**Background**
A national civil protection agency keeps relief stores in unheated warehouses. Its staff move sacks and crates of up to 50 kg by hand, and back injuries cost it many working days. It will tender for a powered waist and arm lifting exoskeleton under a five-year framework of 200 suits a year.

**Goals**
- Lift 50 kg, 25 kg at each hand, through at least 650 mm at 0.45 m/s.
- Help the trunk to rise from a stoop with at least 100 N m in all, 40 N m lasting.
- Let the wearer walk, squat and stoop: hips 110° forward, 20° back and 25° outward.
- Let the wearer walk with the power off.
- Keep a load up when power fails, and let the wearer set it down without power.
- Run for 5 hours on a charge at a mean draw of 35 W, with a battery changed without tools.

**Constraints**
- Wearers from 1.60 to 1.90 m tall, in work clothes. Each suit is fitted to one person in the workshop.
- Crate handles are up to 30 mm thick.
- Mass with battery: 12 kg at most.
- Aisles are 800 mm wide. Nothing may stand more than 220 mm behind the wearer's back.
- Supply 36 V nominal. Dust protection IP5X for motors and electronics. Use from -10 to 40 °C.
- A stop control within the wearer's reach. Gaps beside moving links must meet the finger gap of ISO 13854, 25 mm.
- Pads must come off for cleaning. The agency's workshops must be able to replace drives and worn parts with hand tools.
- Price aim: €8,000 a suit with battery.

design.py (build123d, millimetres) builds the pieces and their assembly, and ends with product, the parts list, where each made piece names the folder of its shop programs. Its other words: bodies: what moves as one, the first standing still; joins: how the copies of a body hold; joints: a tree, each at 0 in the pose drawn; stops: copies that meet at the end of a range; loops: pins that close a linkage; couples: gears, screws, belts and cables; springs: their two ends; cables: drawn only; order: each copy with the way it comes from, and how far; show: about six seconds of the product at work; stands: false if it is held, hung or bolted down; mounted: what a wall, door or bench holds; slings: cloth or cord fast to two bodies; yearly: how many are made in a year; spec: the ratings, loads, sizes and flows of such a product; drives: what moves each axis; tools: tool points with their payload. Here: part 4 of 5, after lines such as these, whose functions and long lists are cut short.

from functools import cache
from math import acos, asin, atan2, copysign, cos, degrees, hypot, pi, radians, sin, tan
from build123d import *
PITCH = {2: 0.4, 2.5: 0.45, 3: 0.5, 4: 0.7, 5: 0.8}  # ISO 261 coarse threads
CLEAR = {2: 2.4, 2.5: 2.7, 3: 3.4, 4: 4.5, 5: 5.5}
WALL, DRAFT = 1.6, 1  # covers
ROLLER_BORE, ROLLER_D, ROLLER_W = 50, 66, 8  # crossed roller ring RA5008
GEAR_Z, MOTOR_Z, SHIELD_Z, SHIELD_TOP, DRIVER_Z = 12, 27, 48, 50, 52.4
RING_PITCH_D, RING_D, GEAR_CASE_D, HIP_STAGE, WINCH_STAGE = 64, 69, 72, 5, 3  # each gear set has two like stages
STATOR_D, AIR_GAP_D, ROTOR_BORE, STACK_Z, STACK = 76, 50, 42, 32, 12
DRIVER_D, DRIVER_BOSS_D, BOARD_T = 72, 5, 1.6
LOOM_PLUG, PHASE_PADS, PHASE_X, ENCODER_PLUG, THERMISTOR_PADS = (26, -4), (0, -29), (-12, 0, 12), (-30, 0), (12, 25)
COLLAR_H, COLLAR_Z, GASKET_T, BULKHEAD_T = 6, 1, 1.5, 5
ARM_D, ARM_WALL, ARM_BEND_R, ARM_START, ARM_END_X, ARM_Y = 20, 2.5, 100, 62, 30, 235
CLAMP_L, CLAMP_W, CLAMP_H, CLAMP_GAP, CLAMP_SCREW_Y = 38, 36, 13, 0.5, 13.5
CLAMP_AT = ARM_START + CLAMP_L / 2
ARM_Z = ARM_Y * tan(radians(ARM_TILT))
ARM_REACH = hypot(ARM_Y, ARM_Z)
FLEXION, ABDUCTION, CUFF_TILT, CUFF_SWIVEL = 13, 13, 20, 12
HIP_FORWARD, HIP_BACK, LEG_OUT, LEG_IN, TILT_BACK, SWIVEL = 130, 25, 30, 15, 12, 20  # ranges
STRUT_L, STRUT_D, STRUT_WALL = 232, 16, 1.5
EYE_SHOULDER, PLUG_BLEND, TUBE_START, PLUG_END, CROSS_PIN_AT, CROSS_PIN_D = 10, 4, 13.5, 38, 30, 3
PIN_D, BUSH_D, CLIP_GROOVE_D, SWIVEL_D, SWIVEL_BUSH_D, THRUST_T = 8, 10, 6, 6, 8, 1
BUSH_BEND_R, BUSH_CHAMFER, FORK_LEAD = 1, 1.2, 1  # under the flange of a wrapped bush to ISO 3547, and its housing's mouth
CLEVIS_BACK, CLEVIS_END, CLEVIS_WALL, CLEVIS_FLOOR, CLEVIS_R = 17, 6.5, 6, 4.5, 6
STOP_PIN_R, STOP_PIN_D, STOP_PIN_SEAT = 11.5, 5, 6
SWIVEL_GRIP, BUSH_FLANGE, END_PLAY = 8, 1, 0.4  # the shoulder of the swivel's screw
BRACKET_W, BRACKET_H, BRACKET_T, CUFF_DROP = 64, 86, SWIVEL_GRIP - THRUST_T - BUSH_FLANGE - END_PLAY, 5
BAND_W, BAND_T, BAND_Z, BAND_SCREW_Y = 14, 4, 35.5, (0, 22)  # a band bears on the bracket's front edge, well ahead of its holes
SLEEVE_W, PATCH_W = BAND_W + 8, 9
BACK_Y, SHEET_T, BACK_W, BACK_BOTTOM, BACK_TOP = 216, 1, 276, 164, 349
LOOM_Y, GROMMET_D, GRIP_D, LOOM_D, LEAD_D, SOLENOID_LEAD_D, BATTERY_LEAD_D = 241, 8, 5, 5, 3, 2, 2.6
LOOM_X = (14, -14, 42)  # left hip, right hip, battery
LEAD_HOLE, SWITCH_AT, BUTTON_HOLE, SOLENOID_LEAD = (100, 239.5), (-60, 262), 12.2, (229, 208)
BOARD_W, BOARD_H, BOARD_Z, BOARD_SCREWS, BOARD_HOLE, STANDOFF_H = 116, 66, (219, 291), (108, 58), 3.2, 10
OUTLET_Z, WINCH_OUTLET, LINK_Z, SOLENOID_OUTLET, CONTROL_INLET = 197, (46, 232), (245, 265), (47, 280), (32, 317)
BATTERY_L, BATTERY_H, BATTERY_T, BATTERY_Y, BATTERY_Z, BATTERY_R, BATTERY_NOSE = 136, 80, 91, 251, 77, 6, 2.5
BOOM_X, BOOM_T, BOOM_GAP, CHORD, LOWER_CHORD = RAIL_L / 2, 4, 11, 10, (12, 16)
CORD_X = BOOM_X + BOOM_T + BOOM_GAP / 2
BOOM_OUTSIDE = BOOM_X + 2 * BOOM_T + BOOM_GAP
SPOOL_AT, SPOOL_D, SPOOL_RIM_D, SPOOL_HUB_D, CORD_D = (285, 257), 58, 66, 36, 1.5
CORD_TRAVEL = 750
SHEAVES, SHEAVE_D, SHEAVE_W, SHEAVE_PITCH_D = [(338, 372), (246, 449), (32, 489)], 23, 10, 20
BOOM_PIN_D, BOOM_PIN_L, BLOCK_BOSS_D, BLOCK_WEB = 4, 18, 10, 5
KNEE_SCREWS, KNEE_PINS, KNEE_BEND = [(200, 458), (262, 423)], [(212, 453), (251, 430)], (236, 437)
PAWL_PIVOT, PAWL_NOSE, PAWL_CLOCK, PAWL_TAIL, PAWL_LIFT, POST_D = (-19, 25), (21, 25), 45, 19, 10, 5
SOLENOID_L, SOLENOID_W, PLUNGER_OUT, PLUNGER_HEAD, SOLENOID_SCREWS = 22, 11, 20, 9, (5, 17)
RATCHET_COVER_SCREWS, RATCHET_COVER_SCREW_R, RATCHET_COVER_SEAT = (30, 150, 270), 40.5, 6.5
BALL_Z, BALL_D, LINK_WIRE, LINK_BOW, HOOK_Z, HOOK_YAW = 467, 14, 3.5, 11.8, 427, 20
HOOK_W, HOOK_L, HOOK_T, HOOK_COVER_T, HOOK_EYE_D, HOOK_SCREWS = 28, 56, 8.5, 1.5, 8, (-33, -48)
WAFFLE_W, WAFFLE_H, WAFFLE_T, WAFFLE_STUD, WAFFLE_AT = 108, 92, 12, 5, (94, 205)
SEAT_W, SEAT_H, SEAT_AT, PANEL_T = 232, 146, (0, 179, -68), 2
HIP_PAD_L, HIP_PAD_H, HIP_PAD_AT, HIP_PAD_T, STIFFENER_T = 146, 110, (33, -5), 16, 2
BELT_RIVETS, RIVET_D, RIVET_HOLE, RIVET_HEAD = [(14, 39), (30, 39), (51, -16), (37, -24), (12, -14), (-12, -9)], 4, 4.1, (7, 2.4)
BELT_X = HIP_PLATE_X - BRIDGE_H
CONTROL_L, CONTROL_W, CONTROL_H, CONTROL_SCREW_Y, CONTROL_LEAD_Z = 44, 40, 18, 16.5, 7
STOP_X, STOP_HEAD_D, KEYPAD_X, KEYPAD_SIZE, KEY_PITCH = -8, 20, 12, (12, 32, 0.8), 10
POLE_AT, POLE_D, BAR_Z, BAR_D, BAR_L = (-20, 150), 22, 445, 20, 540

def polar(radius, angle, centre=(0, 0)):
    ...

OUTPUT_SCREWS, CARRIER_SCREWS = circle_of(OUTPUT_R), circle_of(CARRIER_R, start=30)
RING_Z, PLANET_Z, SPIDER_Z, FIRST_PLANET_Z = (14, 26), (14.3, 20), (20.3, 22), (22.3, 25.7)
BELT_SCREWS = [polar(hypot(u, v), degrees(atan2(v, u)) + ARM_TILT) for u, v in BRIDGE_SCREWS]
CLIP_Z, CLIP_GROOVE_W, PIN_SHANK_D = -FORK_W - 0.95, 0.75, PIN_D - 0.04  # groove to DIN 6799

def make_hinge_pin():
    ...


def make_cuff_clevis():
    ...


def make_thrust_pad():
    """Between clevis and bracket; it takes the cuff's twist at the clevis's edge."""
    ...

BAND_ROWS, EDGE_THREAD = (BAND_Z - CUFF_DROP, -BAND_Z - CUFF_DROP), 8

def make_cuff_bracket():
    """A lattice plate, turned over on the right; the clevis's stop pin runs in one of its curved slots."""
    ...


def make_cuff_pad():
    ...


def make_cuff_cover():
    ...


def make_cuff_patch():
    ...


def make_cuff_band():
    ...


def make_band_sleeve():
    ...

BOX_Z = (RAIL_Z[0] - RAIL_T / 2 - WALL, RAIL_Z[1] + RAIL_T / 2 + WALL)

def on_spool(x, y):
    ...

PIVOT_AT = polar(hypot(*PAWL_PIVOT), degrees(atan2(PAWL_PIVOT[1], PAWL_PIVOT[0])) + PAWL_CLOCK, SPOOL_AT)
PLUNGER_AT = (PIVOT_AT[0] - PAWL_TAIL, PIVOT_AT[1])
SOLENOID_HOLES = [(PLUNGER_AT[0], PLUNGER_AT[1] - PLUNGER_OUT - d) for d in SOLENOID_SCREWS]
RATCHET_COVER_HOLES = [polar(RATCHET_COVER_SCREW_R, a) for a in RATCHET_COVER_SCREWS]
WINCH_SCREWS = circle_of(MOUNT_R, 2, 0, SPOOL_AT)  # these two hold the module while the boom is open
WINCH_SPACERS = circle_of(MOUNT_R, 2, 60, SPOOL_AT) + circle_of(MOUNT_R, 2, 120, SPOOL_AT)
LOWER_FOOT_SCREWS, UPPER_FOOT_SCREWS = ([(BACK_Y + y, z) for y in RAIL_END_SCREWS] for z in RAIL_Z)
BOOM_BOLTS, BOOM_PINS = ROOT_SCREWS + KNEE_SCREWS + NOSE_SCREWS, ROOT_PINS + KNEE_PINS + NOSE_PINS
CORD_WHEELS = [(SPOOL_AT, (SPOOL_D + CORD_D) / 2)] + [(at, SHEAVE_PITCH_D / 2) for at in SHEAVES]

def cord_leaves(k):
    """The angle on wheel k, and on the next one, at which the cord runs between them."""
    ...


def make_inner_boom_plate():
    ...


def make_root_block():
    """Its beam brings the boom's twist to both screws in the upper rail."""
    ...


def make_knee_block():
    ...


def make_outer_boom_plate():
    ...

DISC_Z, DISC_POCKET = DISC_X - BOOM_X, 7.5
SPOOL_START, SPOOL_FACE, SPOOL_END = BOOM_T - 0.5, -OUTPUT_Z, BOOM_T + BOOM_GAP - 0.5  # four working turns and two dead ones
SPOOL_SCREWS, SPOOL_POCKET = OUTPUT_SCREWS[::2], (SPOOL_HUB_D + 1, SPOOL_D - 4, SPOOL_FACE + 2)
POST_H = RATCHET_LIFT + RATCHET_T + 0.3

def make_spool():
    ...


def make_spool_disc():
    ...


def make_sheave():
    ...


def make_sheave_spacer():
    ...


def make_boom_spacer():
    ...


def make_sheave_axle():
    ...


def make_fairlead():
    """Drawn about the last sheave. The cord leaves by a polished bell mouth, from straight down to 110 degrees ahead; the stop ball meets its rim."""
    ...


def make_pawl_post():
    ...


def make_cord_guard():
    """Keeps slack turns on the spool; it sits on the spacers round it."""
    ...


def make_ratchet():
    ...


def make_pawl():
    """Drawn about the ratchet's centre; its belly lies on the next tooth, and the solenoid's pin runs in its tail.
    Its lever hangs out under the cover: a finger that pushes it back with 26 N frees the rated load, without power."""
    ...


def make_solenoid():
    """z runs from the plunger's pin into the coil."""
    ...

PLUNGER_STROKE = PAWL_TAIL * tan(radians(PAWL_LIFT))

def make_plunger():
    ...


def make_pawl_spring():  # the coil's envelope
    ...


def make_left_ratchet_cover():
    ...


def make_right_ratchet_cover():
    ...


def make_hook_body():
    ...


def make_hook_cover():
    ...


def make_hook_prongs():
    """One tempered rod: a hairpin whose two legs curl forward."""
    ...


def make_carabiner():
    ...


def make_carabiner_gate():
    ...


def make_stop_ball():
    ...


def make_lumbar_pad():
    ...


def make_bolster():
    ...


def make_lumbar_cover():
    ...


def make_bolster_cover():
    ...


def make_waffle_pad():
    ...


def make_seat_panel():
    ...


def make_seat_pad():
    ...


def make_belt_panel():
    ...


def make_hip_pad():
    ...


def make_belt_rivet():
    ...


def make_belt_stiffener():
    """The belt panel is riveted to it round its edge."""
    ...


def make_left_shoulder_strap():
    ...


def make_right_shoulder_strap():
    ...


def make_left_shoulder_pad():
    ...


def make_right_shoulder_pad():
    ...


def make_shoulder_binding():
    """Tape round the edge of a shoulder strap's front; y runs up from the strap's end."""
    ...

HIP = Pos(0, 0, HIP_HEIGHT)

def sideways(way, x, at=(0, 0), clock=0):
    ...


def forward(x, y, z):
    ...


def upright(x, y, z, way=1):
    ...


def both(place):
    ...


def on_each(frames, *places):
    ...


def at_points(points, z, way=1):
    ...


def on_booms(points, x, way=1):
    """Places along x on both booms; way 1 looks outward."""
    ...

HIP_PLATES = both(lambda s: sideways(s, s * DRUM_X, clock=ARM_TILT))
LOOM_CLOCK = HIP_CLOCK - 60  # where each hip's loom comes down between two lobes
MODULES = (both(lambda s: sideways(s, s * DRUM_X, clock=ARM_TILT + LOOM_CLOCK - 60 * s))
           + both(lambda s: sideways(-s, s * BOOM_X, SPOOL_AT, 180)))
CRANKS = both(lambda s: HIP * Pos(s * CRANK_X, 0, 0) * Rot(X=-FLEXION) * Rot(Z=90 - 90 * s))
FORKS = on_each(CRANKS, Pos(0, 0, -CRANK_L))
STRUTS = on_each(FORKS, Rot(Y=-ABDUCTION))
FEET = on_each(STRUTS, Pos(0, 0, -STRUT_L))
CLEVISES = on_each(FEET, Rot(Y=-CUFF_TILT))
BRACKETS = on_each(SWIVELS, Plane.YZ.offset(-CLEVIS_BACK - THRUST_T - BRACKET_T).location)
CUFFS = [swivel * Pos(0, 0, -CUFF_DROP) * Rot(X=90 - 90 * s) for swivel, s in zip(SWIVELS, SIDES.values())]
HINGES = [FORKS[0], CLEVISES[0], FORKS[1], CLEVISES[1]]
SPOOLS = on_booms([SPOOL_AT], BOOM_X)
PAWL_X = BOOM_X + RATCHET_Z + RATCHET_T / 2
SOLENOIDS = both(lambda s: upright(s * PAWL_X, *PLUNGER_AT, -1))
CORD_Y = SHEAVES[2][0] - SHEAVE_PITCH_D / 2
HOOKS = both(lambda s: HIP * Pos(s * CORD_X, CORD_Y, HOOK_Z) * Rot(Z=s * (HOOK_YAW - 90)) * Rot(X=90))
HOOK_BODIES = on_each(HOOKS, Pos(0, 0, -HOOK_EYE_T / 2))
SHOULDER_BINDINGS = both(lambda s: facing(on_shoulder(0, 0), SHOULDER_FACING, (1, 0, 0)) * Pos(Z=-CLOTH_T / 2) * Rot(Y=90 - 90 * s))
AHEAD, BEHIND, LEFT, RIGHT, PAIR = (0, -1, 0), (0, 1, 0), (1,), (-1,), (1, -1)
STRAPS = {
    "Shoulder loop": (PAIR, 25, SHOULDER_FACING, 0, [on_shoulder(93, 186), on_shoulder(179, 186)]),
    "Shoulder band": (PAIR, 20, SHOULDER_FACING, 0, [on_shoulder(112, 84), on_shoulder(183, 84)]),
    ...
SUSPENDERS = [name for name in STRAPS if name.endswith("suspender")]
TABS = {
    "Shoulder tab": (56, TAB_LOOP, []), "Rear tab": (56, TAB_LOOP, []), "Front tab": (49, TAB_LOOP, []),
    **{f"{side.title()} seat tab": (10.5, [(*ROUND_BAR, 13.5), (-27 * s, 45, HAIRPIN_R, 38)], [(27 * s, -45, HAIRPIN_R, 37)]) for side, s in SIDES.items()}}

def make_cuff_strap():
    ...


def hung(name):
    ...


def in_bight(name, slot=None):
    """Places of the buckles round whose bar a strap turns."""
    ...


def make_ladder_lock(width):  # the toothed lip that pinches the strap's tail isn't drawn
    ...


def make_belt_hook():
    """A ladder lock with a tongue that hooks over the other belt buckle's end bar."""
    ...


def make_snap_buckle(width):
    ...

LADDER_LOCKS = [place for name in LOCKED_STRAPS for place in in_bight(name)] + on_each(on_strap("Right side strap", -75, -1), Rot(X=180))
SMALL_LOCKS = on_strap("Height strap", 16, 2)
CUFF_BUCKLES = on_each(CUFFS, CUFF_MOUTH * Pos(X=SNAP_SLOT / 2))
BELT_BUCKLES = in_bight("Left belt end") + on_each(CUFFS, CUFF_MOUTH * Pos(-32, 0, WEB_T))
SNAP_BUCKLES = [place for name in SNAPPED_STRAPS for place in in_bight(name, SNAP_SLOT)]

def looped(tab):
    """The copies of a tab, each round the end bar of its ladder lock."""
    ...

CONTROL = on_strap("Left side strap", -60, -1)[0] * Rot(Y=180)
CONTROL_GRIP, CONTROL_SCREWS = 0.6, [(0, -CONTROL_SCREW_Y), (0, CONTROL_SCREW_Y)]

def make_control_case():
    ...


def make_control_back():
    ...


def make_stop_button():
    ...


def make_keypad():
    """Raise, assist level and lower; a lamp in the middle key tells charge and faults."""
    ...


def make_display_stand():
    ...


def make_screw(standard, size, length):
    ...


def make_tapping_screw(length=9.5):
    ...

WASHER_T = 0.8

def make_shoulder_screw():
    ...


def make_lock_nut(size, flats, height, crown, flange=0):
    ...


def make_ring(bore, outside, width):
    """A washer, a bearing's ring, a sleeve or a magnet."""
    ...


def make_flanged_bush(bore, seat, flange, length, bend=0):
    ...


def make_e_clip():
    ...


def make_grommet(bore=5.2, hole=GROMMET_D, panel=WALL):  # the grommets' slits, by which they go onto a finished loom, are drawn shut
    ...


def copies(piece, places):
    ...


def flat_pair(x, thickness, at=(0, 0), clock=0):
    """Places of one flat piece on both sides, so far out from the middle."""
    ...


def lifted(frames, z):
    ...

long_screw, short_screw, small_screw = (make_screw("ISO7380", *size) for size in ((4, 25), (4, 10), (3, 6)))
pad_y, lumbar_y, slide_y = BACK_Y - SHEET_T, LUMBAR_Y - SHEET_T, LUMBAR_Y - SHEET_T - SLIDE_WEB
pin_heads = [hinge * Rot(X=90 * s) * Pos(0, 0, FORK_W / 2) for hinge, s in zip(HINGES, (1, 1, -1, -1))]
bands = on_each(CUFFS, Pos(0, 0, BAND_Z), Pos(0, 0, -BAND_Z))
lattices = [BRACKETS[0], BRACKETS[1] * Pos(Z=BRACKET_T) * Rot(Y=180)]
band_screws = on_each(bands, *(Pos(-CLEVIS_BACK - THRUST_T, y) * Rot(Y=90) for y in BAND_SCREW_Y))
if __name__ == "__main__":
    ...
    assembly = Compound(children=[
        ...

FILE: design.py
        *copies(make_ring(1.8, CROSS_PIN_D + 0.04, STRUT_D), on_each(STRUTS, *(Pos(-STRUT_D / 2, 0, z) * Rot(Y=90) for z in (-CROSS_PIN_AT, CROSS_PIN_AT - STRUT_L)))),  # Spring pin
        *copies(make_flanged_bush(PIN_D, BUSH_D, 15, 7.5, BUSH_BEND_R), on_each(HINGES, *(Rot(X=a) * Pos(Z=STRUT_D / 2) for a in (90, -90)))),  # Hinge bush
        *copies(make_hinge_pin(), pin_heads),  # Hinge pin
        *copies(make_e_clip(), lifted(pin_heads, CLIP_Z + 0.02)),  # E-clip
        *copies(make_cuff_clevis(), CLEVISES),  # Cuff clevis
        *copies(make_ring(0, STOP_PIN_D, 10), on_each(CLEVISES, Pos(STOP_PIN_SEAT - 0.5 - CLEVIS_BACK, STOP_PIN_R) * Rot(Y=-90))),  # Swivel stop pin
        *copies(make_cuff_bracket(), lattices),  # Cuff bracket
        *copies(small_screw, on_each(lattices, *(Pos(-BRACKET_W / 2, y, BRACKET_T / 2) * Rot(Y=-90) for y in BAND_ROWS))),  # Bracket screw
        *copies(make_flanged_bush(SWIVEL_D, SWIVEL_BUSH_D, 12, 6), on_each(BRACKETS, Rot(X=180))),  # Swivel bush
        *copies(make_thrust_pad(), on_each(CLEVISES, Plane.YZ.offset(-CLEVIS_BACK - THRUST_T).location)),  # Thrust pad
        *copies(make_shoulder_screw(), on_each(CLEVISES, Pos(-CLEVIS_BACK - SWIVEL_GRIP, 0) * Rot(Y=-90))),  # Swivel screw, thread lock
        *copies(make_cuff_band(), bands),  # Cuff band
        *copies(short_screw, band_screws),  # Band screw
        *copies(make_band_sleeve(), bands),  # Band sleeve
        *copies(make_cuff_pad(), CUFFS),  # Cuff pad
        *copies(make_cuff_cover(), CUFFS),  # Cuff cover
        *copies(make_cuff_strap(), CUFFS),  # Cuff strap
        *copies(make_cuff_patch(), [cuff * Pos(Z=s * (BAND_Z + (SLEEVE_W + PATCH_W) / 2)) for cuff, s in zip(CUFFS, PAIR)]),  # Cuff patch

        *copies(make_inner_boom_plate(), flat_pair(BOOM_X, BOOM_T)),  # Inner boom plate
        *copies(make_outer_boom_plate(), flat_pair(BOOM_OUTSIDE - BOOM_T, BOOM_T)),  # Outer boom plate
        *copies(short_screw, on_booms(LOWER_FOOT_SCREWS, BOOM_X + BOOM_T)),  # Rail screw, thread lock
        *copies(make_root_block(), flat_pair(BOOM_X + BOOM_T, BOOM_GAP, UPPER_FOOT_SCREWS[0])),  # Root block
        *copies(long_screw, on_booms(UPPER_FOOT_SCREWS, BOOM_OUTSIDE - BOOM_T)),  # Root screw, thread lock
        *copies(make_knee_block(), flat_pair(BOOM_X + BOOM_T, BOOM_GAP, KNEE_SCREWS[0])),  # Knee block
        *copies(make_grommet(2.2, CLEAR[4], BOOM_T), on_booms([SOLENOID_LEAD], BOOM_OUTSIDE - BOOM_T)),  # Small grommet
        *copies(make_boom_spacer(), on_booms(WINCH_SPACERS, BOOM_X + BOOM_T)),  # Boom spacer
        *copies(make_screw("ISO7380", 4, 12), on_booms(WINCH_SCREWS, BOOM_X + BOOM_T)),  # Winch screw, thread lock
        *copies(make_sheave_axle(), on_booms(SHEAVES, BOOM_X + BOOM_T)),  # Sheave axle
        *copies(make_fairlead(), flat_pair(BOOM_X + BOOM_T, BOOM_GAP, SHEAVES[2])),  # Fairlead
        *copies(make_ring(2.4, BOOM_PIN_D + 0.04, BOOM_PIN_L), on_booms(BOOM_PINS, CORD_X - BOOM_PIN_L / 2)),  # Boom pin
        *copies(long_screw, on_booms(WINCH_SPACERS + BOOM_BOLTS + SHEAVES, BOOM_OUTSIDE)),  # Boom screw
        *copies(make_lock_nut(4, 7, 3.8, 5.5, flange=9.5), on_booms(BOOM_BOLTS + SHEAVES, BOOM_X, -1)),  # Boom nut
        *copies(make_sheave(), on_booms(SHEAVES, CORD_X)),  # Sheave
        *copies(make_ring(9, 15, 5), on_booms(SHEAVES, CORD_X - 2.5)),  # Sheave bearing outer ring
        *copies(make_ring(6, 8.9, 5), on_booms(SHEAVES, CORD_X - 2.5)),  # Sheave bearing inner ring
        *copies(make_sheave_spacer(), on_booms(SHEAVES, CORD_X)),  # Sheave spacer
        *copies(make_spool(), SPOOLS),  # Spool
        *copies(make_cord_guard(), both(lambda s: sideways(1, s * CORD_X, SPOOL_AT))),  # Cord guard
        *copies(make_ratchet(), both(lambda s: sideways(1, s * PAWL_X, SPOOL_AT))),  # Ratchet
        *copies(make_spool_disc(), SPOOLS),  # Spool disc
        *copies(make_screw("ISO7380", 5, 40), on_each(SPOOLS, *at_points(SPOOL_SCREWS, DISC_Z))),  # Spool screw, thread lock
        *copies(make_pawl(), both(lambda s: sideways(1, s * PAWL_X, SPOOL_AT, PAWL_CLOCK))),  # Pawl
        *copies(make_pawl_post(), on_booms([PIVOT_AT], BOOM_OUTSIDE)),  # Pawl post
        *copies(make_ring(3.2, 9, WASHER_T), on_booms([PIVOT_AT], BOOM_OUTSIDE + POST_H)),  # Pawl washer
        *copies(make_screw("ISO4762", 3, 12), on_booms([PIVOT_AT], BOOM_OUTSIDE + POST_H + WASHER_T)),  # Pawl screw, thread lock
        *copies(make_solenoid(), SOLENOIDS),  # Solenoid
        *copies(make_plunger(), SOLENOIDS),  # Plunger
        *copies(make_ring(0, 2, 6), on_booms([PLUNGER_AT], PAWL_X - 3)),  # Plunger pin
        *copies(make_pawl_spring(), lifted(SOLENOIDS, PLUNGER_HEAD)),  # Pawl spring
        *copies(make_screw("ISO4762", 2, 6), on_booms(SOLENOID_HOLES, BOOM_OUTSIDE - BOOM_T, -1)),  # Solenoid screw
        sideways(1, BOOM_OUTSIDE, SPOOL_AT) * make_left_ratchet_cover(),  # Left ratchet cover-1
        sideways(1, -BOOM_OUTSIDE, SPOOL_AT) * make_right_ratchet_cover(),  # Right ratchet cover-1
        *copies(make_screw("ISO4762", 3, 10), on_booms([on_spool(*p) for p in RATCHET_COVER_HOLES], BOOM_OUTSIDE + RATCHET_COVER_SEAT)),  # Ratchet cover screw
        *copies(make_stop_ball(), both(lambda s: upright(s * CORD_X, CORD_Y, BALL_Z))),  # Stop ball
        *copies(make_carabiner(), on_each(HOOKS, Rot(Y=90))),  # Carabiner
        *copies(make_carabiner_gate(), on_each(HOOKS, Rot(Y=90))),  # Carabiner gate
        *copies(make_hook_body(), HOOK_BODIES),  # Hook body
        *copies(make_hook_prongs(), HOOK_BODIES),  # Hook prongs
        *copies(make_hook_cover(), lifted(HOOK_BODIES, HOOK_T)),  # Hook cover
        *copies(short_screw, on_each(HOOK_BODIES, *(Pos(0, y, HOOK_T + HOOK_COVER_T) for y in HOOK_SCREWS))),  # Hook screw

        forward(0, lumbar_y, 0) * make_lumbar_pad(),  # Lumbar pad-1
        forward(0, lumbar_y, 0) * make_lumbar_cover(),  # Lumbar cover-1
        forward(0, pad_y, 0) * make_bolster(),  # Bolster-1
        forward(0, pad_y, 0) * make_bolster_cover(),  # Bolster cover-1
        *copies(make_waffle_pad(), both(lambda s: forward(s * WAFFLE_AT[0], pad_y, WAFFLE_AT[1]))),  # Waffle pad
        sideways(1, 0) * make_left_shoulder_strap(),  # Left shoulder strap-1
        sideways(1, 0) * make_right_shoulder_strap(),  # Right shoulder strap-1
        sideways(1, 0) * make_left_shoulder_pad(),  # Left shoulder pad-1
        sideways(1, 0) * make_right_shoulder_pad(),  # Right shoulder pad-1
        *copies(make_belt_stiffener(), both(lambda s: sideways(1, s * (BELT_X - STIFFENER_T / 2)))),  # Belt stiffener
        *copies(make_belt_rivet(), on_booms(BELT_RIVETS, BELT_X)),  # Belt rivet
        *copies(make_ring(4.3, 9, WASHER_T), on_booms(BELT_SCREWS, BELT_X - STIFFENER_T, -1)),  # Belt washer
        *copies(short_screw, on_booms(BELT_SCREWS, BELT_X - STIFFENER_T - WASHER_T, -1)),  # Belt screw
        *copies(make_belt_panel(), flat_pair(BELT_X - STIFFENER_T - PANEL_T, PANEL_T, HIP_PAD_AT)),  # Belt panel
        *copies(make_hip_pad(), on_booms([HIP_PAD_AT], BELT_X - STIFFENER_T - PANEL_T, -1)),  # Hip pad
        forward(*SEAT_AT) * make_seat_panel(),  # Seat panel-1
        forward(*SEAT_AT) * Pos(Z=PANEL_T) * make_seat_pad(),  # Seat pad-1
        *hung("Shoulder loop"),  # Shoulder loop
        *hung("Shoulder band"),  # Shoulder band
        *looped("Shoulder tab"),  # Shoulder tab
        *hung("Left side strap"),  # Left side strap
        *hung("Right side strap"),  # Right side strap
        *copies(make_shoulder_binding(), SHOULDER_BINDINGS),  # Shoulder binding
        *hung("Waffle edging"),  # Waffle edging
        *hung("Chest strap"),  # Chest strap
        *hung("Chest tab"),  # Chest tab
        *hung("Lumbar strap"),  # Lumbar strap
        *hung("Height strap"),  # Height strap
        *hung("Left upper seat strap"),  # Left upper seat strap
        *hung("Right upper seat strap"),  # Right upper seat strap
        *looped("Left seat tab"),  # Left seat tab
        *looped("Right seat tab"),  # Right seat tab
        *hung("Left lower seat strap"),  # Left lower seat strap
        *hung("Right lower seat strap"),  # Right lower seat strap
        *looped("Rear tab"),  # Rear tab
        *hung("Left rear suspender"),  # Left rear suspender
        *hung("Right rear suspender"),  # Right rear suspender
        *hung("Belt ear"),  # Belt ear
        *looped("Front tab"),  # Front tab
        *hung("Front suspender"),  # Front suspender
        *hung("Left belt end"),  # Left belt end
        *hung("Right belt end"),  # Right belt end
        *hung("Cuff tail"),  # Cuff tail
        *copies(make_ladder_lock(25), LADDER_LOCKS),  # Ladder lock
        *copies(make_ladder_lock(20), SMALL_LOCKS),  # Small ladder lock
        *copies(make_ladder_lock(38), BELT_BUCKLES),  # Belt buckle
        *copies(make_belt_hook(), in_bight("Right belt end")),  # Belt hook
        *copies(make_snap_buckle(25), SNAP_BUCKLES),  # Snap buckle
        *copies(make_snap_buckle(38), CUFF_BUCKLES),  # Cuff buckle
        CONTROL * make_control_case(),  # Control case-1
        CONTROL * make_control_back(),  # Control back-1
        *copies(make_tapping_screw(), on_each([CONTROL], *at_points(CONTROL_SCREWS, -CONTROL_GRIP - WALL, -1))),  # Control screw
        CONTROL * Pos(STOP_X, 0, CONTROL_H) * make_stop_button(),  # Stop button-1
        CONTROL * Pos(KEYPAD_X, 0, CONTROL_H) * make_keypad(),  # Keypad-1
        Pos(*POLE_AT) * make_display_stand(),  # Display stand-1
    ])


# ---------------------------------------------------------------- product
def point(place, *at):
    return [round(v, 3) for v in (place * Pos(*at or (0, 0, 0))).position]


def way(place, *direction):
    return [round(v, 6) for v in (place * Pos(*direction)).position - place.position]


def named(k, *kinds):
    """The copies on side or module k (from 0); a kind is a name, or a name and how many each has."""
    kinds = [(kind, 1) if isinstance(kind, str) else kind for kind in kinds]
    return [f"{name}-{k * count + n + 1}" for name, count in kinds for n in range(count)]


def made(material, finish, *names, **words):
    return {name: {"folder": name.lower().replace(" ", "_"), "material": material, "finish": finish, **words} for name in names}


def standard(size, *names, **words):
    return {name: {"bought": size, **words} for name in names}


def bought(name, what, material, finish, grams, **words):  # a unit of several materials names one of them
    return {name: {"bought": what, "material": material, "finish": finish, "grams": grams, **words}}


def thread(size, start, end, male=False, pitch=None):
    return {"male": male, "d": size, "pitch": pitch or PITCH[size], "from": start, "to": end}


def gear_set(drive, stage, carrier, planet, first_carrier, sun):
    what = f"two-stage planetary reducer {stage ** 2}:1, 72 mm, 70 N m peak, hexagon input shank"
    tapped = [thread(4, [*p, ROLLER_W], [*p, RING_Z[0]]) for p in CARRIER_SCREWS]
    light, hard = (what, AL7075, "aluminium"), (what, "alloy steel 42CrMo4", "steel")
    return {**bought(f"{drive} gear case", *light, 49), **bought(f"{drive} gear ring", *hard, 48),
            **bought(f"{drive} output carrier", *light, carrier, threads=tapped), **bought(f"{drive} output planet", *hard, planet),
            **bought(f"{drive} first carrier", *hard, first_carrier), **bought(f"{drive} sun", *hard, sun)}


RED, BLACK, CARBON, CLOTH, RED_CLOTH = "#c42a52 anodised", "#1c1c1e anodised", "#2a2b2e anodised", "#1b1c1e fabric", "#d8222e fabric"
AL6061, AL7075, STEEL = "aluminium 6061-T6", "aluminium 7075-T6", "bearing steel 100Cr6"
ROLLER = "crossed roller bearing RA5008 UU 50x66x8"
SOLENOID = "pull solenoid 24 V 3 W, continuous duty, 0.6 N at its 4 mm stroke; to 48 V at 25% duty"
BUTTON_THREAD = [thread(12, [0, 0, 0], [0, 0, -12], male=True, pitch=0.75)]
CARABINER = "stainless carabiner 3.5 x 36, 1.5 kN"
ELASTIC = "woven elastic webbing 25 mm, stretches by 180%, by the metre"
MOTOR = "frameless brushless servo motor 76 x 12, 36 V 160 W, 1 N m rated, 3 N m peak, with thermistor"
PIECES = {
    **made(AL6061, "aluminium", "Bearing housing", "Motor housing", "End shield", "Spool", "Arm saddle", "Arm cap", "Arm block", "Back rail",
           "Fairlead", "Strap bar"),
    **made(AL6061, BLACK, "Spine", "Hook body", "Hook cover"),
    **made(AL6061, RED, "Spool disc"),
    **made(AL7075, "aluminium", "Output flange", "Rotor shaft", "Sheave axle", "Sheave spacer", "Crossmember"),
    **made(AL7075, BLACK, "Belt bridge", "Belt stiffener", "Stop ring", "Boom spacer", "Root block", "Knee block"),
    **made(AL7075, RED, "Left pelvic arm", "Right pelvic arm", "Crank", "Strut head", "Strut tube", "Strut foot", "Cuff clevis"),
    **made(AL7075, CARBON, "Left hip plate", "Right hip plate", "Inner boom plate", "Outer boom plate", "Height slide",
           "Back plate", "Lumbar plate"),
    **made(AL7075, "#55585d anodised", "Cuff bracket", "Cuff band"),
    **made("alloy steel 42CrMo4", "blackened steel", "Ratchet", "Pawl"),
    **made("stainless steel 420", "stainless steel", "Hinge pin"),
    **made("stainless steel 303", "stainless steel", "Pawl post"),
    **made("stainless steel 304", "stainless steel", "Pawl spring"),
    **made("alloy steel 42CrMo4", "black paint", "Hook prongs"),
    **made("acetal (POM)", "light grey plastic", "Sheave"),
    **made("acetal (POM)", "black plastic", "Thrust pad"),
    **made("PC-ABS", "#46474b plastic", "Left drum cover", "Right drum cover"),
    **made("PC-ABS V0", "black plastic", "Rear cover", "Battery dock", "Battery case", "Battery lid"),
    **made("ABS", "black plastic", "Drum collar"),
    **made("PA12", "black plastic", "Cord guard", "Left ratchet cover", "Right ratchet cover", "Control case", "Control back"),
    **made("FR4", "green", "Driver board", "Power board", "Main board"),
    **made("foam", CLOTH, "Bolster", "Waffle pad", "Seat pad", "Hip pad", "Cuff pad", "Left shoulder pad", "Right shoulder pad"),
    **made("foam", "black rubber", "Drum gasket", "Drum bulkhead", "Side gasket"),
    **made("foam", RED_CLOTH, "Lumbar pad"),
    **made("fabric", RED_CLOTH, "Lumbar cover", "Cuff cover", "Cuff patch"),
    **made("fabric", "#2c2e31 fabric", "Bolster cover", "Left shoulder strap", "Right shoulder strap"),
    **made("fabric", CLOTH, "Belt panel", "Seat panel", "Cuff strap", "Shoulder binding", *TABS,
           *(name for name in STRAPS if name not in SUSPENDERS)),
    # The suspenders stretch by 150% (rear) and 45% (front) when a hip is bent right up, and less if they are let out
    **bought("Left rear suspender", ELASTIC, "fabric", CLOTH, 8), **bought("Right rear suspender", ELASTIC, "fabric", CLOTH, 8),
    **bought("Front suspender", ELASTIC, "fabric", CLOTH, 6),
    **bought("Stator", MOTOR, "copper", "copper", 220),
    **bought("Rotor", MOTOR, "steel C45", "blackened steel", 45),
    **gear_set("Hip", HIP_STAGE, 36, 22, 52, 9.5), **gear_set("Winch", WINCH_STAGE, 37, 9.5, 46, 25.5),
    **bought("Output bearing outer ring", ROLLER, STEEL, "steel", 48),
    **bought("Output bearing inner ring", ROLLER, STEEL, "steel", 32),
    **bought("Output encoder ring", "absolute encoder magnet ring 54 x 59", "steel C45", "blackened steel", 6),
    **bought("Output encoder head", "absolute magnetic encoder read head, 3.3 V, PWM output", "PBT-GF30", "black plastic", 1),
    **bought("Thermal pad", "silicone thermal pad 36 x 12 x 3, 5 W/mK", "silicone", "blue rubber", 3),
    **bought("Solenoid", SOLENOID, "steel DC01", "zinc steel", 13, threads=[
        thread(2, [s * SOLENOID_W / 2, 0, PLUNGER_OUT + d], [s * (SOLENOID_W / 2 - 3.2), 0, PLUNGER_OUT + d]) for s in PAIR for d in SOLENOID_SCREWS]),
    **bought("Plunger", SOLENOID, "free-cutting steel 11SMnPb30", "steel", 4),
    **bought("Cell pack", "lithium-ion battery 10S2P of high-drain 21700 cells, 36 V 10 Ah, 30 A lasting and 60 A peak, with protection board (BMS), "
             "fuse and thermistor", "PVC", "blue plastic", 1500),
    **bought("Vent patch", "self-adhesive pressure relief membrane 10 mm, on polyester backing", "PET", "black plastic", 0.05),
    **bought("Battery socket", "battery blade socket, keyed, flanged, 2 poles 40 A", "PA6-GF30", "black plastic", 6),
    **bought("Dock plug", "battery blade plug, keyed, flanged, 2 poles 40 A", "PA6-GF30", "black plastic", 5),
    **bought("Power switch", "latching push switch 12 mm, sealed, 48 V 1 A", "PA6", "black plastic", 5, threads=BUTTON_THREAD),
    **bought("Stop button", "latching mushroom stop button 12 mm, one opening and one closing contact, sealed, 48 V 1 A", "PA6", "black plastic", 7,
             threads=BUTTON_THREAD),
    **bought("Keypad", "self-adhesive membrane keypad, three keys and an indicator, 3.3 V", "PET", "#303236 plastic", 1),
    **bought("Button nut", "panel nut M12 x 0.75", "brass C360", "nickel", 1, threads=[thread(12, [0, 0, -WALL], [0, 0, -WALL - 3], pitch=0.75)]),
    **bought("Cord grip", "strain relief grommet for 3 mm cord, 5 mm hole", "TPE", "black rubber", 0.3),
    **bought("Tube grommet", "split plug grommet for 5 mm cable, 15 mm bore", "rubber EPDM", "black rubber", 1.4),
    **bought("Grommet", "split cable grommet 5 x 8 x 1.6", "rubber EPDM", "black rubber", 0.4),
    **bought("Small grommet", "cable grommet 2 x 4.5 x 4", "rubber EPDM", "black rubber", 0.2),
    **bought("Stop buffer", "urethane buffer plug 4 x 3, 90 Shore A", "rubber", "black rubber", 0.05),
    **bought("Standoff", "hexagon standoff M3 x 10, tapped through", AL6061, "aluminium", 0.5, threads=[thread(3, [0, 0, 0], [0, 0, STANDOFF_H])]),
    **bought("Brake resistor", "aluminium-housed wirewound brake resistor HS50, 6.8 ohm", AL6061, "aluminium", 32),
    **bought("Boom nut", "flanged nylon-insert lock nut M4, aluminium", AL7075, BLACK, 0.5, threads=[thread(4, [0, 0, 0], [0, 0, 5.5])]),
    **bought("Stop ball", "hard stop ball 14 mm for cord", "acetal (POM)", "light grey plastic", 2),
    **bought("Carabiner", CARABINER, "stainless steel 316", "stainless steel", 5),
    **bought("Carabiner gate", CARABINER, "stainless steel 316", "stainless steel", 1),
    **bought("Hinge bush", "flanged steel-backed PTFE plain bearing bush 8 x 10 x 7.5", "steel DC01", "zinc steel", 2),
    **bought("Swivel bush", "flanged polymer plain bearing bush 6 x 8 x 6", "PA6-GF30", "grey plastic", 0.3),
    **bought("Swivel stop pin", "hardened dowel pin ISO 8734 5 x 10", STEEL, "steel", 1.5),
    **bought("Pawl washer", "washer ISO 7093 M3", "stainless steel 304", "stainless steel", 0.35),
    **bought("Drum screw", "countersunk thread-forming screw ISO 7050 ST2.9 x 13", "bolt steel 23MnB4", "blackened steel", 0.6,
             threads=[thread(2.9, [0, 0, -1.7], [0, 0, -13], male=True, pitch=-1.1)]),
    **bought("Spring pin", "spring pin ISO 8752 3 x 16", "stainless spring steel 301", "stainless steel", 0.6),
    **bought("Boom pin", "spring pin ISO 8752 4 x 18", "stainless spring steel 301", "stainless steel", 1.1),
    **bought("Swivel screw, thread lock", "low head shoulder screw 6 x 8, M5", "stainless steel 304", "stainless steel", 4,
             threads=[thread(5, [0, 0, -SWIVEL_GRIP], [0, 0, -SWIVEL_GRIP - 6], male=True)]),
    **bought("Band sleeve", "tubular nylon webbing 25 mm, by the metre", "fabric", RED_CLOTH, 4),
    **bought("Ladder lock", "ladder lock buckle 25 mm", "acetal (POM)", "#303236 plastic", 3),
    **bought("Small ladder lock", "ladder lock buckle 20 mm", "acetal (POM)", "#303236 plastic", 2),
    **bought("Belt buckle", "ladder lock buckle 38 mm", "acetal (POM)", "#5c5f64 plastic", 5),
    **bought("Belt hook", "hook buckle with ladder lock 38 mm", "acetal (POM)", "#5c5f64 plastic", 7),
    **bought("Snap buckle", "quick-release buckle half 25 mm", "acetal (POM)", "#303236 plastic", 5),
    **bought("Cuff buckle", "quick-release buckle half 25 mm, with a slot for 38 mm webbing", "acetal (POM)", "#303236 plastic", 6),
    **bought("Display stand", "steel T-bar display stand", "mild steel S235", "#242527 paint", 8300, prop=True),
    **standard("BEARING 6800", "Rotor bearing outer ring", "Rotor bearing inner ring"),
    **standard("BEARING 696", "Sheave bearing outer ring", "Sheave bearing inner ring"),
    **standard("MAGNET 6x2.5", "Rotor encoder magnet"),
    **standard("ISO7380 M4x25", "Clamp screw", "Boom screw"),
    **standard("ISO7380 M4x25", "Root screw, thread lock", finish="zinc steel"),
    **standard("ISO7089 M4", "Belt washer"),
    **standard("RIVET 4x4", "Belt rivet", material="aluminium 5052-H32", finish=BLACK),
    **standard("ISO7380 M4x10", "Back plate screw", "Cover screw", "Band screw", "Belt screw", "Rail screw, thread lock"),
    **standard("ISO7380 M4x10", "Hook screw", finish="zinc steel"),
    **standard("ISO7380 M4x12", "Winch screw, thread lock", "Bridge screw, thread lock"),
    **standard("ISO7380 M5x40", "Spool screw, thread lock", finish="zinc steel"),
    **standard("ISO7380 M3x6", "Board screw", "Standoff screw"),
    **standard("ISO7380 M3x6", "Bracket screw", finish="zinc steel"),
    **standard("ISO7380 M3x8", "Resistor screw"),
    **standard("ISO10511 M3", "Resistor nut"),
    **standard("ISO7380 M4x18", "Block screw"),
    **standard("ISO4762 M5x12", "Spine screw"),
    **standard("ISO4762 M5x16", "Crank screw, thread lock", "Slide screw", "Crossmember screw"),
    **standard("ISO4762 M4x10", "Carrier screw, thread lock"),
    **standard("ISO4762 M3x45", "Tie screw"),
    **standard("ISO4762 M3x12", "Pawl screw, thread lock"),
    **standard("ISO4762 M3x10", "Ratchet cover screw"),
    **standard("ISO4762 M2.5x6", "Driver screw"),
    **standard("ISO4762 M2x6", "Solenoid screw"),
    **standard("ISO10642 M4x14", "Hip mount screw, thread lock"),
    **standard("TAPPING 2.9x9.5", "Dock screw", "Control screw", "Plug screw", "Socket screw"),
    **standard("ISO7380 M4x14", "Strap screw"),
    **standard("ISO2338 4x6", "Index pin"),
    **standard("ISO2338 5x10", "Block pin"),
    **standard("ISO2338 4x8", "Drive pin", "Saddle dowel"),
    **standard("ISO2338 3x8", "Case dowel"),
    **standard("ISO2338 2x6", "Plunger pin"),
    **standard("DIN6799 6", "E-clip"),
}

MOTOR_RATED, MOTOR_RPM, GEAR_EFFICIENCY = 1.0, 1500, 0.9  # N m
MOTOR_PEAK = {"Hip": 2.9, "Winch": 1.6}  # the drivers' current limits; a snagged hook pulls 435 N, which the boom bears even 30 degrees aside
CORD_PER_DEGREE = pi * (SPOOL_D + CORD_D) / 360
FRONT, REAR, UP, DOWN = [0, -1, 0], [0, 1, 0], [0, 0, 1], [0, 0, -1]
bodies, joints, joins, couples, stops, loops, springs, drives, order, cables, slings = {"frame": []}, *([] for _ in range(10))


def put(names, source=None, travel=50):
    names = [names] if isinstance(names, str) else names
    return {"put": names, "from": source, "travel": travel} if source else {"put": names}


def group(name, *steps):
    order.append({"group": name, "steps": list(steps)})
    return "@" + name


def hinge(name, on, place, axis, members, **words):
    bodies[name] = members
    joints.append({"name": name, "type": "hinge", "on": on, "moves": name, "at": point(place), "axis": axis, **words})


def join(how, *pairs, k=None):
    joins.extend([*(pair if k is None else named(k, *pair)), how] for pair in pairs)


def cable(diameter, points, finish="black rubber", last="frame"):
    spots = [Vector(*p) for p in points]
    legs = [(b - a).normalized() for a, b in zip(spots, spots[1:])]
    ways = [(a + b).normalized() for a, b in zip(legs[:1] + legs, legs + legs[-1:])]
    on = ["frame"] * (len(spots) - 1) + [last]
    cables.append({"d": diameter, "finish": finish, "through": [[b, list(p), list(w)] for b, p, w in zip(on, spots, ways)]})


def path(place, *points):
    return [point(place, *p) for p in points]


def servo_module(k, name, kind, stage, axis):
    """Joints, joins, leads and order of one module; gives its group and what turns with its output."""
    place, back, front = MODULES[k], way(MODULES[k], 0, 0, 1), way(MODULES[k], 0, 0, -1)
    case, ring, carrier, first, sun = named(k % 2, *(f"{kind} {part}" for part in ("gear case", "gear ring", "output carrier", "first carrier", "sun")))
    planets, dowels, pins = named(k % 2, (f"{kind} output planet", 3)), named(k, ("Case dowel", 2)), named(k, ("Drive pin", 2))
    inner, outer = named(k, ("Rotor bearing inner ring", 2)), named(k, ("Rotor bearing outer ring", 2))
    shaft, housing, shield, neck, flange = named(k, "Rotor shaft", "Motor housing", "End shield", "Bearing housing", "Output flange")
    hinge(f"{name} rotor", "frame", place * Pos(Z=STACK_Z), axis, [sun, shaft, *inner, *named(k, "Rotor", "Rotor encoder magnet")])
    hinge(f"{name} first stage", "frame", place * Pos(Z=GEAR_Z + 9), axis, [first])
    couples.append({"follows": f"{name} rotor", "drive": name, "ratio": stage ** 2, "between": [sun, carrier], "unit": True})
    couples.append({"follows": f"{name} first stage", "drive": name, "ratio": stage, "between": [first, carrier], "unit": True})
    gain = stage ** 2 * GEAR_EFFICIENCY
    drives.append({"joint": name, "by": named(k, "Stator", "Rotor"), "rated": MOTOR_RATED * gain, "peak": MOTOR_PEAK[kind] * gain,
                   "speed": MOTOR_RPM * 6 / stage ** 2, "brake": kind == "Winch"})  # a pawl, which holds only against paying out
    join("press", *((one, neck) for one in dowels), *((one, flange) for one in pins))
    join("glue", (inner[0], shaft), (inner[1], shaft), (outer[0], housing), (outer[1], shield))
    join("glue", ("Stator", "Motor housing"), ("Rotor", "Rotor shaft"), ("Rotor encoder magnet", "Rotor shaft"), ("Thermal pad", "End shield"),
         ("Output encoder head", "Bearing housing"), k=k)
    join("glue", (*named(k, "Output encoder ring"), carrier))
    rotor = group(f"{name} rotor set", put(shaft), put(named(k, "Rotor"), front), put(named(k, "Rotor encoder magnet"), back),
                  put([inner[0], outer[0]], front), put([inner[1], outer[1]], back))
    motor = group(f"{name} motor", put(housing), put(named(k, "Stator"), back), put(rotor, back), put(shield, back))
    gears = group(f"{name} gears", put([case, ring, carrier, *planets, first, sun]), put(named(k, "Output encoder ring"), front))
    module = group(
        f"{name} module", put(neck), put(dowels, back), put(named(k, "Output bearing outer ring", "Output bearing inner ring"), back),
        put(group(f"{name} flange", put(flange), put(pins, back)), front), put(named(k, "Output encoder head"), back), put(gears, back),
        put(named(k, ("Carrier screw, thread lock", 6)), front), put(motor, back), put(named(k, ("Tie screw", 6)), back, 60),
        put(named(k, "Thermal pad"), back), put(named(k, "Driver board"), back), put(named(k, ("Driver screw", 4)), back))
    for x in PHASE_X:
        cable(1.8, path(place, (x, PHASE_PADS[1], STACK_Z + STACK + 2.2), (x, PHASE_PADS[1], DRIVER_Z)), "yellow plastic")
    cable(1.2, path(place, (*THERMISTOR_PADS, STACK_Z + STACK + 2.2), (*THERMISTOR_PADS, DRIVER_Z)), "white plastic")
    cable(1.5, path(place, (-42, 0, GEAR_Z - 0.4), (-42, 0, 30), (-42, 0, SHIELD_Z), (-39.5, 0, DRIVER_Z + 1.2),
                    (ENCODER_PLUG[0] - 3, 0, DRIVER_Z + 3.6)), "grey plastic")
    return module, [carrier, *planets, flange, *pins, *named(k, "Output bearing inner ring", "Output encoder ring", ("Carrier screw, thread lock", 6))]


def back_frame():
    join("glue", ("Cell pack-1", "Battery case-1"), ("Vent patch-1", "Battery lid-1"))
    join("weld", ("Battery lid-1", "Battery case-1"))
    join("snap", ("Battery case-1", "Battery dock-1"))
    order.extend([
        put("Back plate-1"), put(named(0, ("Standoff", 8)), REAR), put(named(0, ("Standoff screw", 8)), FRONT), put("Brake resistor-1", REAR),
        put(named(0, ("Resistor screw", 2)), FRONT), put(named(0, ("Resistor nut", 2)), REAR), put(named(0, ("Back rail", 2)), REAR),
        put(named(0, ("Back plate screw", 4)), FRONT), put("Spine-1", FRONT), put(named(0, ("Spine screw", 2)), FRONT),
        put("Height slide-1", FRONT), put(named(0, ("Slide screw", 2)), FRONT),
        put("Lumbar plate-1", REAR), put("Crossmember-1", REAR), put(named(0, ("Crossmember screw", 4)), FRONT),
        put(["Power board-1", "Main board-1"], REAR), put(named(0, ("Board screw", 8)), REAR)])

def boom(k, side, s):
    out, inward, name = [s, 0, 0], [-s, 0, 0], f"{side} winch"
    module, output = servo_module(k + 2, name, "Winch", WINCH_STAGE, [1, 0, 0])
    hinge(name, "frame", SPOOLS[k], [1, 0, 0], output + named(k, "Spool", "Ratchet", "Spool disc", ("Spool screw, thread lock", 3)),
          range=[0, round(CORD_TRAVEL / CORD_PER_DEGREE)], after={f"{side} pawl": PAWL_LIFT})
    hinge(f"{side} pawl", "frame", sideways(1, s * PAWL_X, PIVOT_AT), [1, 0, 0], named(k, "Pawl"), range=[0, PAWL_LIFT])
    stops.append({"joint": f"{side} pawl", "at": 0, "between": named(k, "Pawl", "Ratchet")})
    plunger, hook = f"{side} plunger", f"{side} hook"
    bodies[plunger] = named(k, "Plunger", "Plunger pin")
    joints.append({"name": plunger, "type": "slide", "on": "frame", "moves": plunger, "at": point(SOLENOIDS[k]), "axis": DOWN, "range": [0, PLUNGER_STROKE]})
    loops.append({"type": "slot", "between": [f"{side} pawl", plunger], "at": point(SOLENOIDS[k]), "axis": [1, 0, 0], "along": REAR})
    springs.append({"copy": named(k, "Pawl spring")[0], "from": ["frame", point(SOLENOIDS[k], 0, 0, PLUNGER_OUT)],
                    "to": [plunger, point(SOLENOIDS[k], 0, 0, PLUNGER_HEAD)]})
    bodies[hook] = named(k, "Stop ball", "Carabiner", "Carabiner gate", "Hook body", "Hook prongs", "Hook cover", ("Hook screw", 2))
    joints.append({"name": hook, "type": "cord", "on": "frame", "moves": hook, "at": point(HIP, s * CORD_X, CORD_Y, SHEAVES[2][1]),
                   "axis": DOWN, "range": [0, CORD_TRAVEL]})
    couples.append({"follows": hook, "drive": name, "ratio": CORD_PER_DEGREE, "drum": named(k, "Spool")[0]})
    join("press", ("Plunger pin", "Plunger"), k=k)
    pins, blocks = named(k, ("Boom pin", len(BOOM_PINS))), named(k, "Root block", "Knee block", "Fairlead")
    join("press", *zip(pins[::2], blocks), *zip(pins[1::2], blocks))
    join("glue", ("Side gasket", "Inner boom plate"), k=k)
    join("linked", ("Carabiner", "Hook body"), k=k)
    sheaves = []
    for n, at in enumerate(SHEAVES):
        wheel, outer, inner = named(3 * k + n, "Sheave", "Sheave bearing outer ring", "Sheave bearing inner ring")
        hinge(f"{side} sheave {n + 1}", "frame", sideways(1, s * CORD_X, at), [1, 0, 0], [wheel, outer])
        join("press", (outer, wheel))
        sheaves.append(group(f"{side} sheave set {n + 1}", put(wheel), put([outer, inner], out)))
    bolts = len(BOOM_BOLTS + SHEAVES)
    pawl = group(f"{side} pawl set", put(named(k, "Pawl post")), put(named(k, "Pawl"), out))
    solenoid = group(f"{side} solenoid", put(named(k, "Solenoid")), put(named(k, "Pawl spring"), UP), put(named(k, "Plunger"), UP))
    outer_plate = group(f"{side} outer plate", put(named(k, "Outer boom plate")), put(named(k, "Small grommet"), out),
                        put(solenoid, out), put(named(k, ("Solenoid screw", 2)), inward))
    order.extend([
        put(named(k, "Inner boom plate"), out), put(named(k, ("Rail screw, thread lock", 2)), out),
        put(blocks[0], out), put(named(k, ("Root screw, thread lock", 2)), out), put(named(k, "Side gasket"), inward, 30),
        {"put": [module], "path": [[-15 * s, 0, 0], [0, 130, 0]]}, put(named(k, ("Winch screw, thread lock", 2)), out),
        put(named(k, "Spool"), out), put(named(k, ("Boom spacer", 4), ("Sheave axle", 3)), out), put(named(k, "Cord guard"), out),
        *(put(sheave, out) for sheave in sheaves), put(named(k, ("Sheave spacer", 3)), out), put(blocks[1:], out), put(outer_plate, out),
        put(named(k, ("Boom screw", bolts + 4)), out), put(named(k, ("Boom nut", bolts)), inward, 15), put(pins, out),
        {"put": [pawl], "path": [[0, 0, 12], [40 * s, 0, 0]]},
        put(named(k, "Pawl washer"), out), put(named(k, "Pawl screw, thread lock"), out), put(named(k, "Plunger pin"), out),
        put(named(k, "Ratchet"), out), put(f"{side.title()} ratchet cover-1", out), put(named(k, ("Ratchet cover screw", 3)), out),
        put(named(k, "Spool disc"), out), put(named(k, ("Spool screw, thread lock", 3)), out)])
    turns = [cord_leaves(n) for n in range(3)] + [180]
    wound = [(BOOM_X + SPOOL_END - 1 - CORD_D / 2 - 5 * CORD_D * n / 48, CORD_WHEELS[0], (6 * 360 + turns[0]) * n / 48) for n in range(49)]
    reeved = [(CORD_X, wheel, a) for wheel, first, last in zip(CORD_WHEELS[1:], turns, turns[1:]) for a in (first, (first + last) / 2, last)]
    through = [["frame", point(HIP, s * x, *polar(radius, a, centre)), [0, *polar(1, a + 90)]] for x, (centre, radius), a in wound + reeved]
    through.append([hook, point(HIP, s * CORD_X, CORD_Y, BALL_Z - BALL_D / 2), DOWN])
    # Braided UHMWPE that breaks at 2.4 kN. Its knot in the spool and the eye splice that holds ball and carabiner aren't drawn
    cables.append({"d": CORD_D, "finish": "light grey plastic", "through": through})
    x, z = SOLENOID_OUTLET
    cable(SOLENOID_LEAD_D, path(HIP, (s * x, BOARD_FACE, z), (s * x, BOARD_FACE + 8, z), (s * (x + 10), BOARD_FACE + 14, z - 8), (s * 66, 232, 230),
                  (s * 90, *SOLENOID_LEAD), (s * BOOM_X, *SOLENOID_LEAD), (s * (BOOM_OUTSIDE - 1), *SOLENOID_LEAD),
                  (s * PAWL_X, PLUNGER_AT[0] - 3, SOLENOID_LEAD[1] + 6), (s * PAWL_X, PLUNGER_AT[0] - 2, PLUNGER_AT[1] - PLUNGER_OUT - SOLENOID_L)))
    x, z = WINCH_OUTLET
    cable(LOOM_D, path(HIP, (s * x, BOARD_FACE, z), (s * x, BOARD_FACE + 14, z))
          + path(MODULES[k + 2], *((LOOM_PLUG[0], *p) for p in ((22, 84), (36, 70), (24, 57.5))), PLUG_MOUTH))


def leg(k, side, s):
    out, inward, name, title = [s, 0, 0], [-s, 0, 0], f"{side} hip", side.title()
    module, output = servo_module(k, name, "Hip", HIP_STAGE, [-1, 0, 0])
    pins, clips, bushes, cross_pins = (named(k, kind) for kind in (("Hinge pin", 2), ("E-clip", 2), ("Hinge bush", 4), ("Spring pin", 2)))
    crank, head, tube, foot, clevis, bracket = named(k, "Crank", "Strut head", "Strut tube", "Strut foot", "Cuff clevis", "Cuff bracket")
    bands, sleeves, (pad, cover, strap, tail) = named(k, ("Cuff band", 2)), named(k, ("Band sleeve", 2)), named(k, "Cuff pad", "Cuff cover", "Cuff strap", "Cuff tail")
    arm, buckles = f"{title} pelvic arm-1", [f"Belt buckle-{k + 2}", f"Cuff buckle-{k + 1}", f"Snap buckle-{k + 3}"]
    (patch,) = named(k, "Cuff patch")
    grommets = named(k, "Tube grommet") + named(k + 2, "Tube grommet")
    hinge(name, "frame", MODULES[k], [-1, 0, 0], output + [crank, pins[0], clips[0], *named(k, ("Crank screw, thread lock", 6))],
          range=[-HIP_BACK - FLEXION, HIP_FORWARD - FLEXION])
    # Three free hinges, which the wearer's thigh moves
    hinge(f"{side} abduction", name, FORKS[k], way(FORKS[k], 0, -1, 0), [head, tube, foot, *bushes, *cross_pins],
          range=[-LEG_IN - ABDUCTION, LEG_OUT - ABDUCTION], holds_by="load")
    hinge(f"{side} cuff tilt", f"{side} abduction", FEET[k], way(FEET[k], 0, -1, 0),
          [clevis, pins[1], clips[1], *named(k, "Swivel stop pin", "Thrust pad", "Swivel screw, thread lock")],
          range=[-TILT_BACK - CUFF_TILT, 0], holds_by="load")
    hinge(f"{side} cuff swivel", f"{side} cuff tilt", CLEVISES[k], way(CLEVISES[k], s, 0, 0),
          [bracket, *bands, *sleeves, pad, cover, patch, strap, tail, *buckles, *named(k, "Swivel bush", ("Band screw", 4), ("Bracket screw", 2))],
          range=[-SWIVEL - CUFF_SWIVEL, SWIVEL - CUFF_SWIVEL], holds_by="load")
    for joint, pair in zip(joints[-3:], ([head, crank], [clevis, foot], [bracket, *named(k, "Swivel stop pin")])):
        stops.extend({"joint": joint["name"], "at": end, "between": pair} for end in joint["range"])
    join("press", *zip(bushes, (head, head, foot, foot)), *zip(cross_pins, (head, foot)), *((one, arm) for one in grommets))
    join("press", ("Swivel bush", "Cuff bracket"), ("Swivel stop pin", "Cuff clevis"), ("Index pin", "Arm saddle"), k=k)
    for kind, count, seat in (("Block pin", 4, "Arm block"), ("Saddle dowel", 2, "Arm saddle")):
        join("press", *((one, *named(k, seat)) for one in named(k, (kind, count))))
    join("glue", ("Drum gasket", "Drum collar"), ("Drum bulkhead", "Arm saddle"), k=k)
    join("glue", (head, tube), (foot, tube), (*named(k, "Drum collar"), f"{title} drum cover-1"), (*named(k, "Arm block"), arm))
    join("glue", *((one, *named(k, "Stop ring")) for one in named(k, ("Stop buffer", 2))))
    join("glue", (pad, cover), (pad, strap))  # hook-and-loop tape
    join("sew", (strap, cover), (tail, strap), *((one, strap) for one in buckles[:2]))
    join("sew", *((one, cover) for one in (*sleeves, patch)))
    join("tie", (tail, buckles[2]))
    slings.extend([one, "frame", f"{side} cuff swivel"] for one in (f"{title} rear suspender-1", *named(k, "Front suspender")))
    ahead, behind, along = way(CRANKS[0], 0, -1, 0), way(CRANKS[0], 0, 1, 0), way(STRUTS[k], 0, 0, -1)
    cuff_out, cuff_in = way(CLEVISES[k], 1, 0, 0), way(CLEVISES[k], -1, 0, 0)
    ring = group(f"{side} stop ring", put(named(k, "Stop ring")), put(named(k, ("Stop buffer", 2)), inward, 10))
    bridged = group(f"{side} hip plate", put(f"{title} hip plate-1"), put(named(k, "Belt bridge"), inward),
                    put(named(k, ("Bridge screw, thread lock", 3)), out))
    drum = group(f"{side} drum", put(module), put(bridged, inward), put(ring, inward), put(named(k, ("Hip mount screw, thread lock", 6)), inward))
    shell = group(f"{side} drum shell", put(f"{title} drum cover-1"), put(named(k, "Drum collar"), inward), put(named(k, "Drum gasket"), inward))
    side_arm = group(f"{side} arm", put(arm), put(named(k, "Arm block"), inward), put(named(2 * k, ("Block pin", 2)), UP),
                     put(named(2 * k + 1, ("Block pin", 2)), DOWN), put(grommets[0], inward), put(grommets[1], way(HIP_PLATES[k], -1, 0, 0)))
    strut = group(f"{side} strut", put(head), put(tube, along), put(foot, along), put(cross_pins, way(STRUTS[k], 1, 0, 0)),
                  put(bushes[::2], way(CRANKS[k], 0, -1, 0)), put(bushes[1::2], way(CRANKS[k], 0, 1, 0)))
    swivel = group(f"{side} clevis", put(clevis), put(named(k, "Swivel stop pin"), cuff_in), put(named(k, "Thrust pad"), cuff_in))
    cuff = group(f"{side} cuff frame", put(bracket), put(named(k, "Swivel bush"), cuff_in), put(swivel, cuff_out),
                 put(named(k, "Swivel screw, thread lock"), cuff_in), put(bands, cuff_in), put(named(k, ("Band screw", 4)), cuff_out),
                 put(named(k, ("Bracket screw", 2)), way(CUFFS[k], 0, -1, 0), 10))
    order.extend([
        put(side_arm, REAR), put(named(k, ("Block screw", 4)), FRONT),
        put(group(f"{side} saddle", put(named(k, "Arm saddle")), put(named(k, "Index pin", ("Saddle dowel", 2)), out)), inward), put(drum, inward, 90),
        put(named(k, "Arm cap"), out), put(named(k, ("Clamp screw", 4)), inward), put(named(k, "Drum bulkhead"), out), put(shell, out, 80),
        put(named(k, ("Drum screw", 3)), inward), put(crank, inward), put(named(k, ("Crank screw, thread lock", 6)), inward),
        put(strut, along), put(pins[0], ahead), put(clips[0], way(HINGES[2 * k], -1, 0, 0), 15),
        put(cuff, cuff_in), put(pins[1], ahead), put(clips[1], way(HINGES[2 * k + 1], -1, 0, 0), 10)])
    elbow = [(ARM_REACH - ARM_BEND_R + u, 0, CLAMP_H - ARM_BEND_R + w) for u, w in (polar(ARM_BEND_R, a) for a in range(90, -1, -15))]
    x = LOOM_X[k]
    cable(LOOM_D, path(MODULES[k], PLUG_MOUTH, (LOOM_PLUG[0] + 1, 14, PLUG_MOUTH[2]), (*polar(40, 45), PLUG_MOUTH[2]), (*polar(44, 59), 48))
          + path(HIP_PLATES[k], *((*polar(r, s * (LOOM_CLOCK + a)), z) for r, a, z in ((44, 0, 37), (44, 5, 25), (46.5, 21, 16))))
          + path(HIP_PLATES[k], (ARM_START - BULKHEAD_T, -0.5, CLAMP_H), (ARM_START + 4, 0, CLAMP_H), (CLAMP_AT + 10, 0, CLAMP_H), *elbow)
          + path(HIP, (s * (ARM_END_X + 20), ARM_Y, ARM_Z), (s * (ARM_END_X + 6), ARM_Y, ARM_Z), (s * (ARM_END_X - 2), ARM_Y, ARM_Z),
                 (s * 16, ARM_Y + 2, ARM_Z + 6), (s * 12, LOOM_Y - 2, ARM_Z + 22), *up_to_board(x)))


BOARD_FACE = BACK_Y + STANDOFF_H + BOARD_T
PLUG_MOUTH = (LOOM_PLUG[0], LOOM_PLUG[1] + 7.5, DRIVER_Z + BOARD_T + 2.6)


def up_to_board(x):
    """From the dock's roof through the rear cover's floor to a plug on the power board; the loop feeds the length and width settings."""
    roof = BATTERY_Z + BATTERY_H / 2
    loop = [(247, 184), (262, 189), (292, 198), (310, 226), (298, 252), (275, 246), (267, 220), (259, 203), (244, OUTLET_Z), (BOARD_FACE, OUTLET_Z)]
    return [(x, LOOM_Y, z) for z in (roof - 6, roof + 6, BOX_Z[0] - 8, BOX_Z[0] + 3)] + [(x, *p) for p in loop]
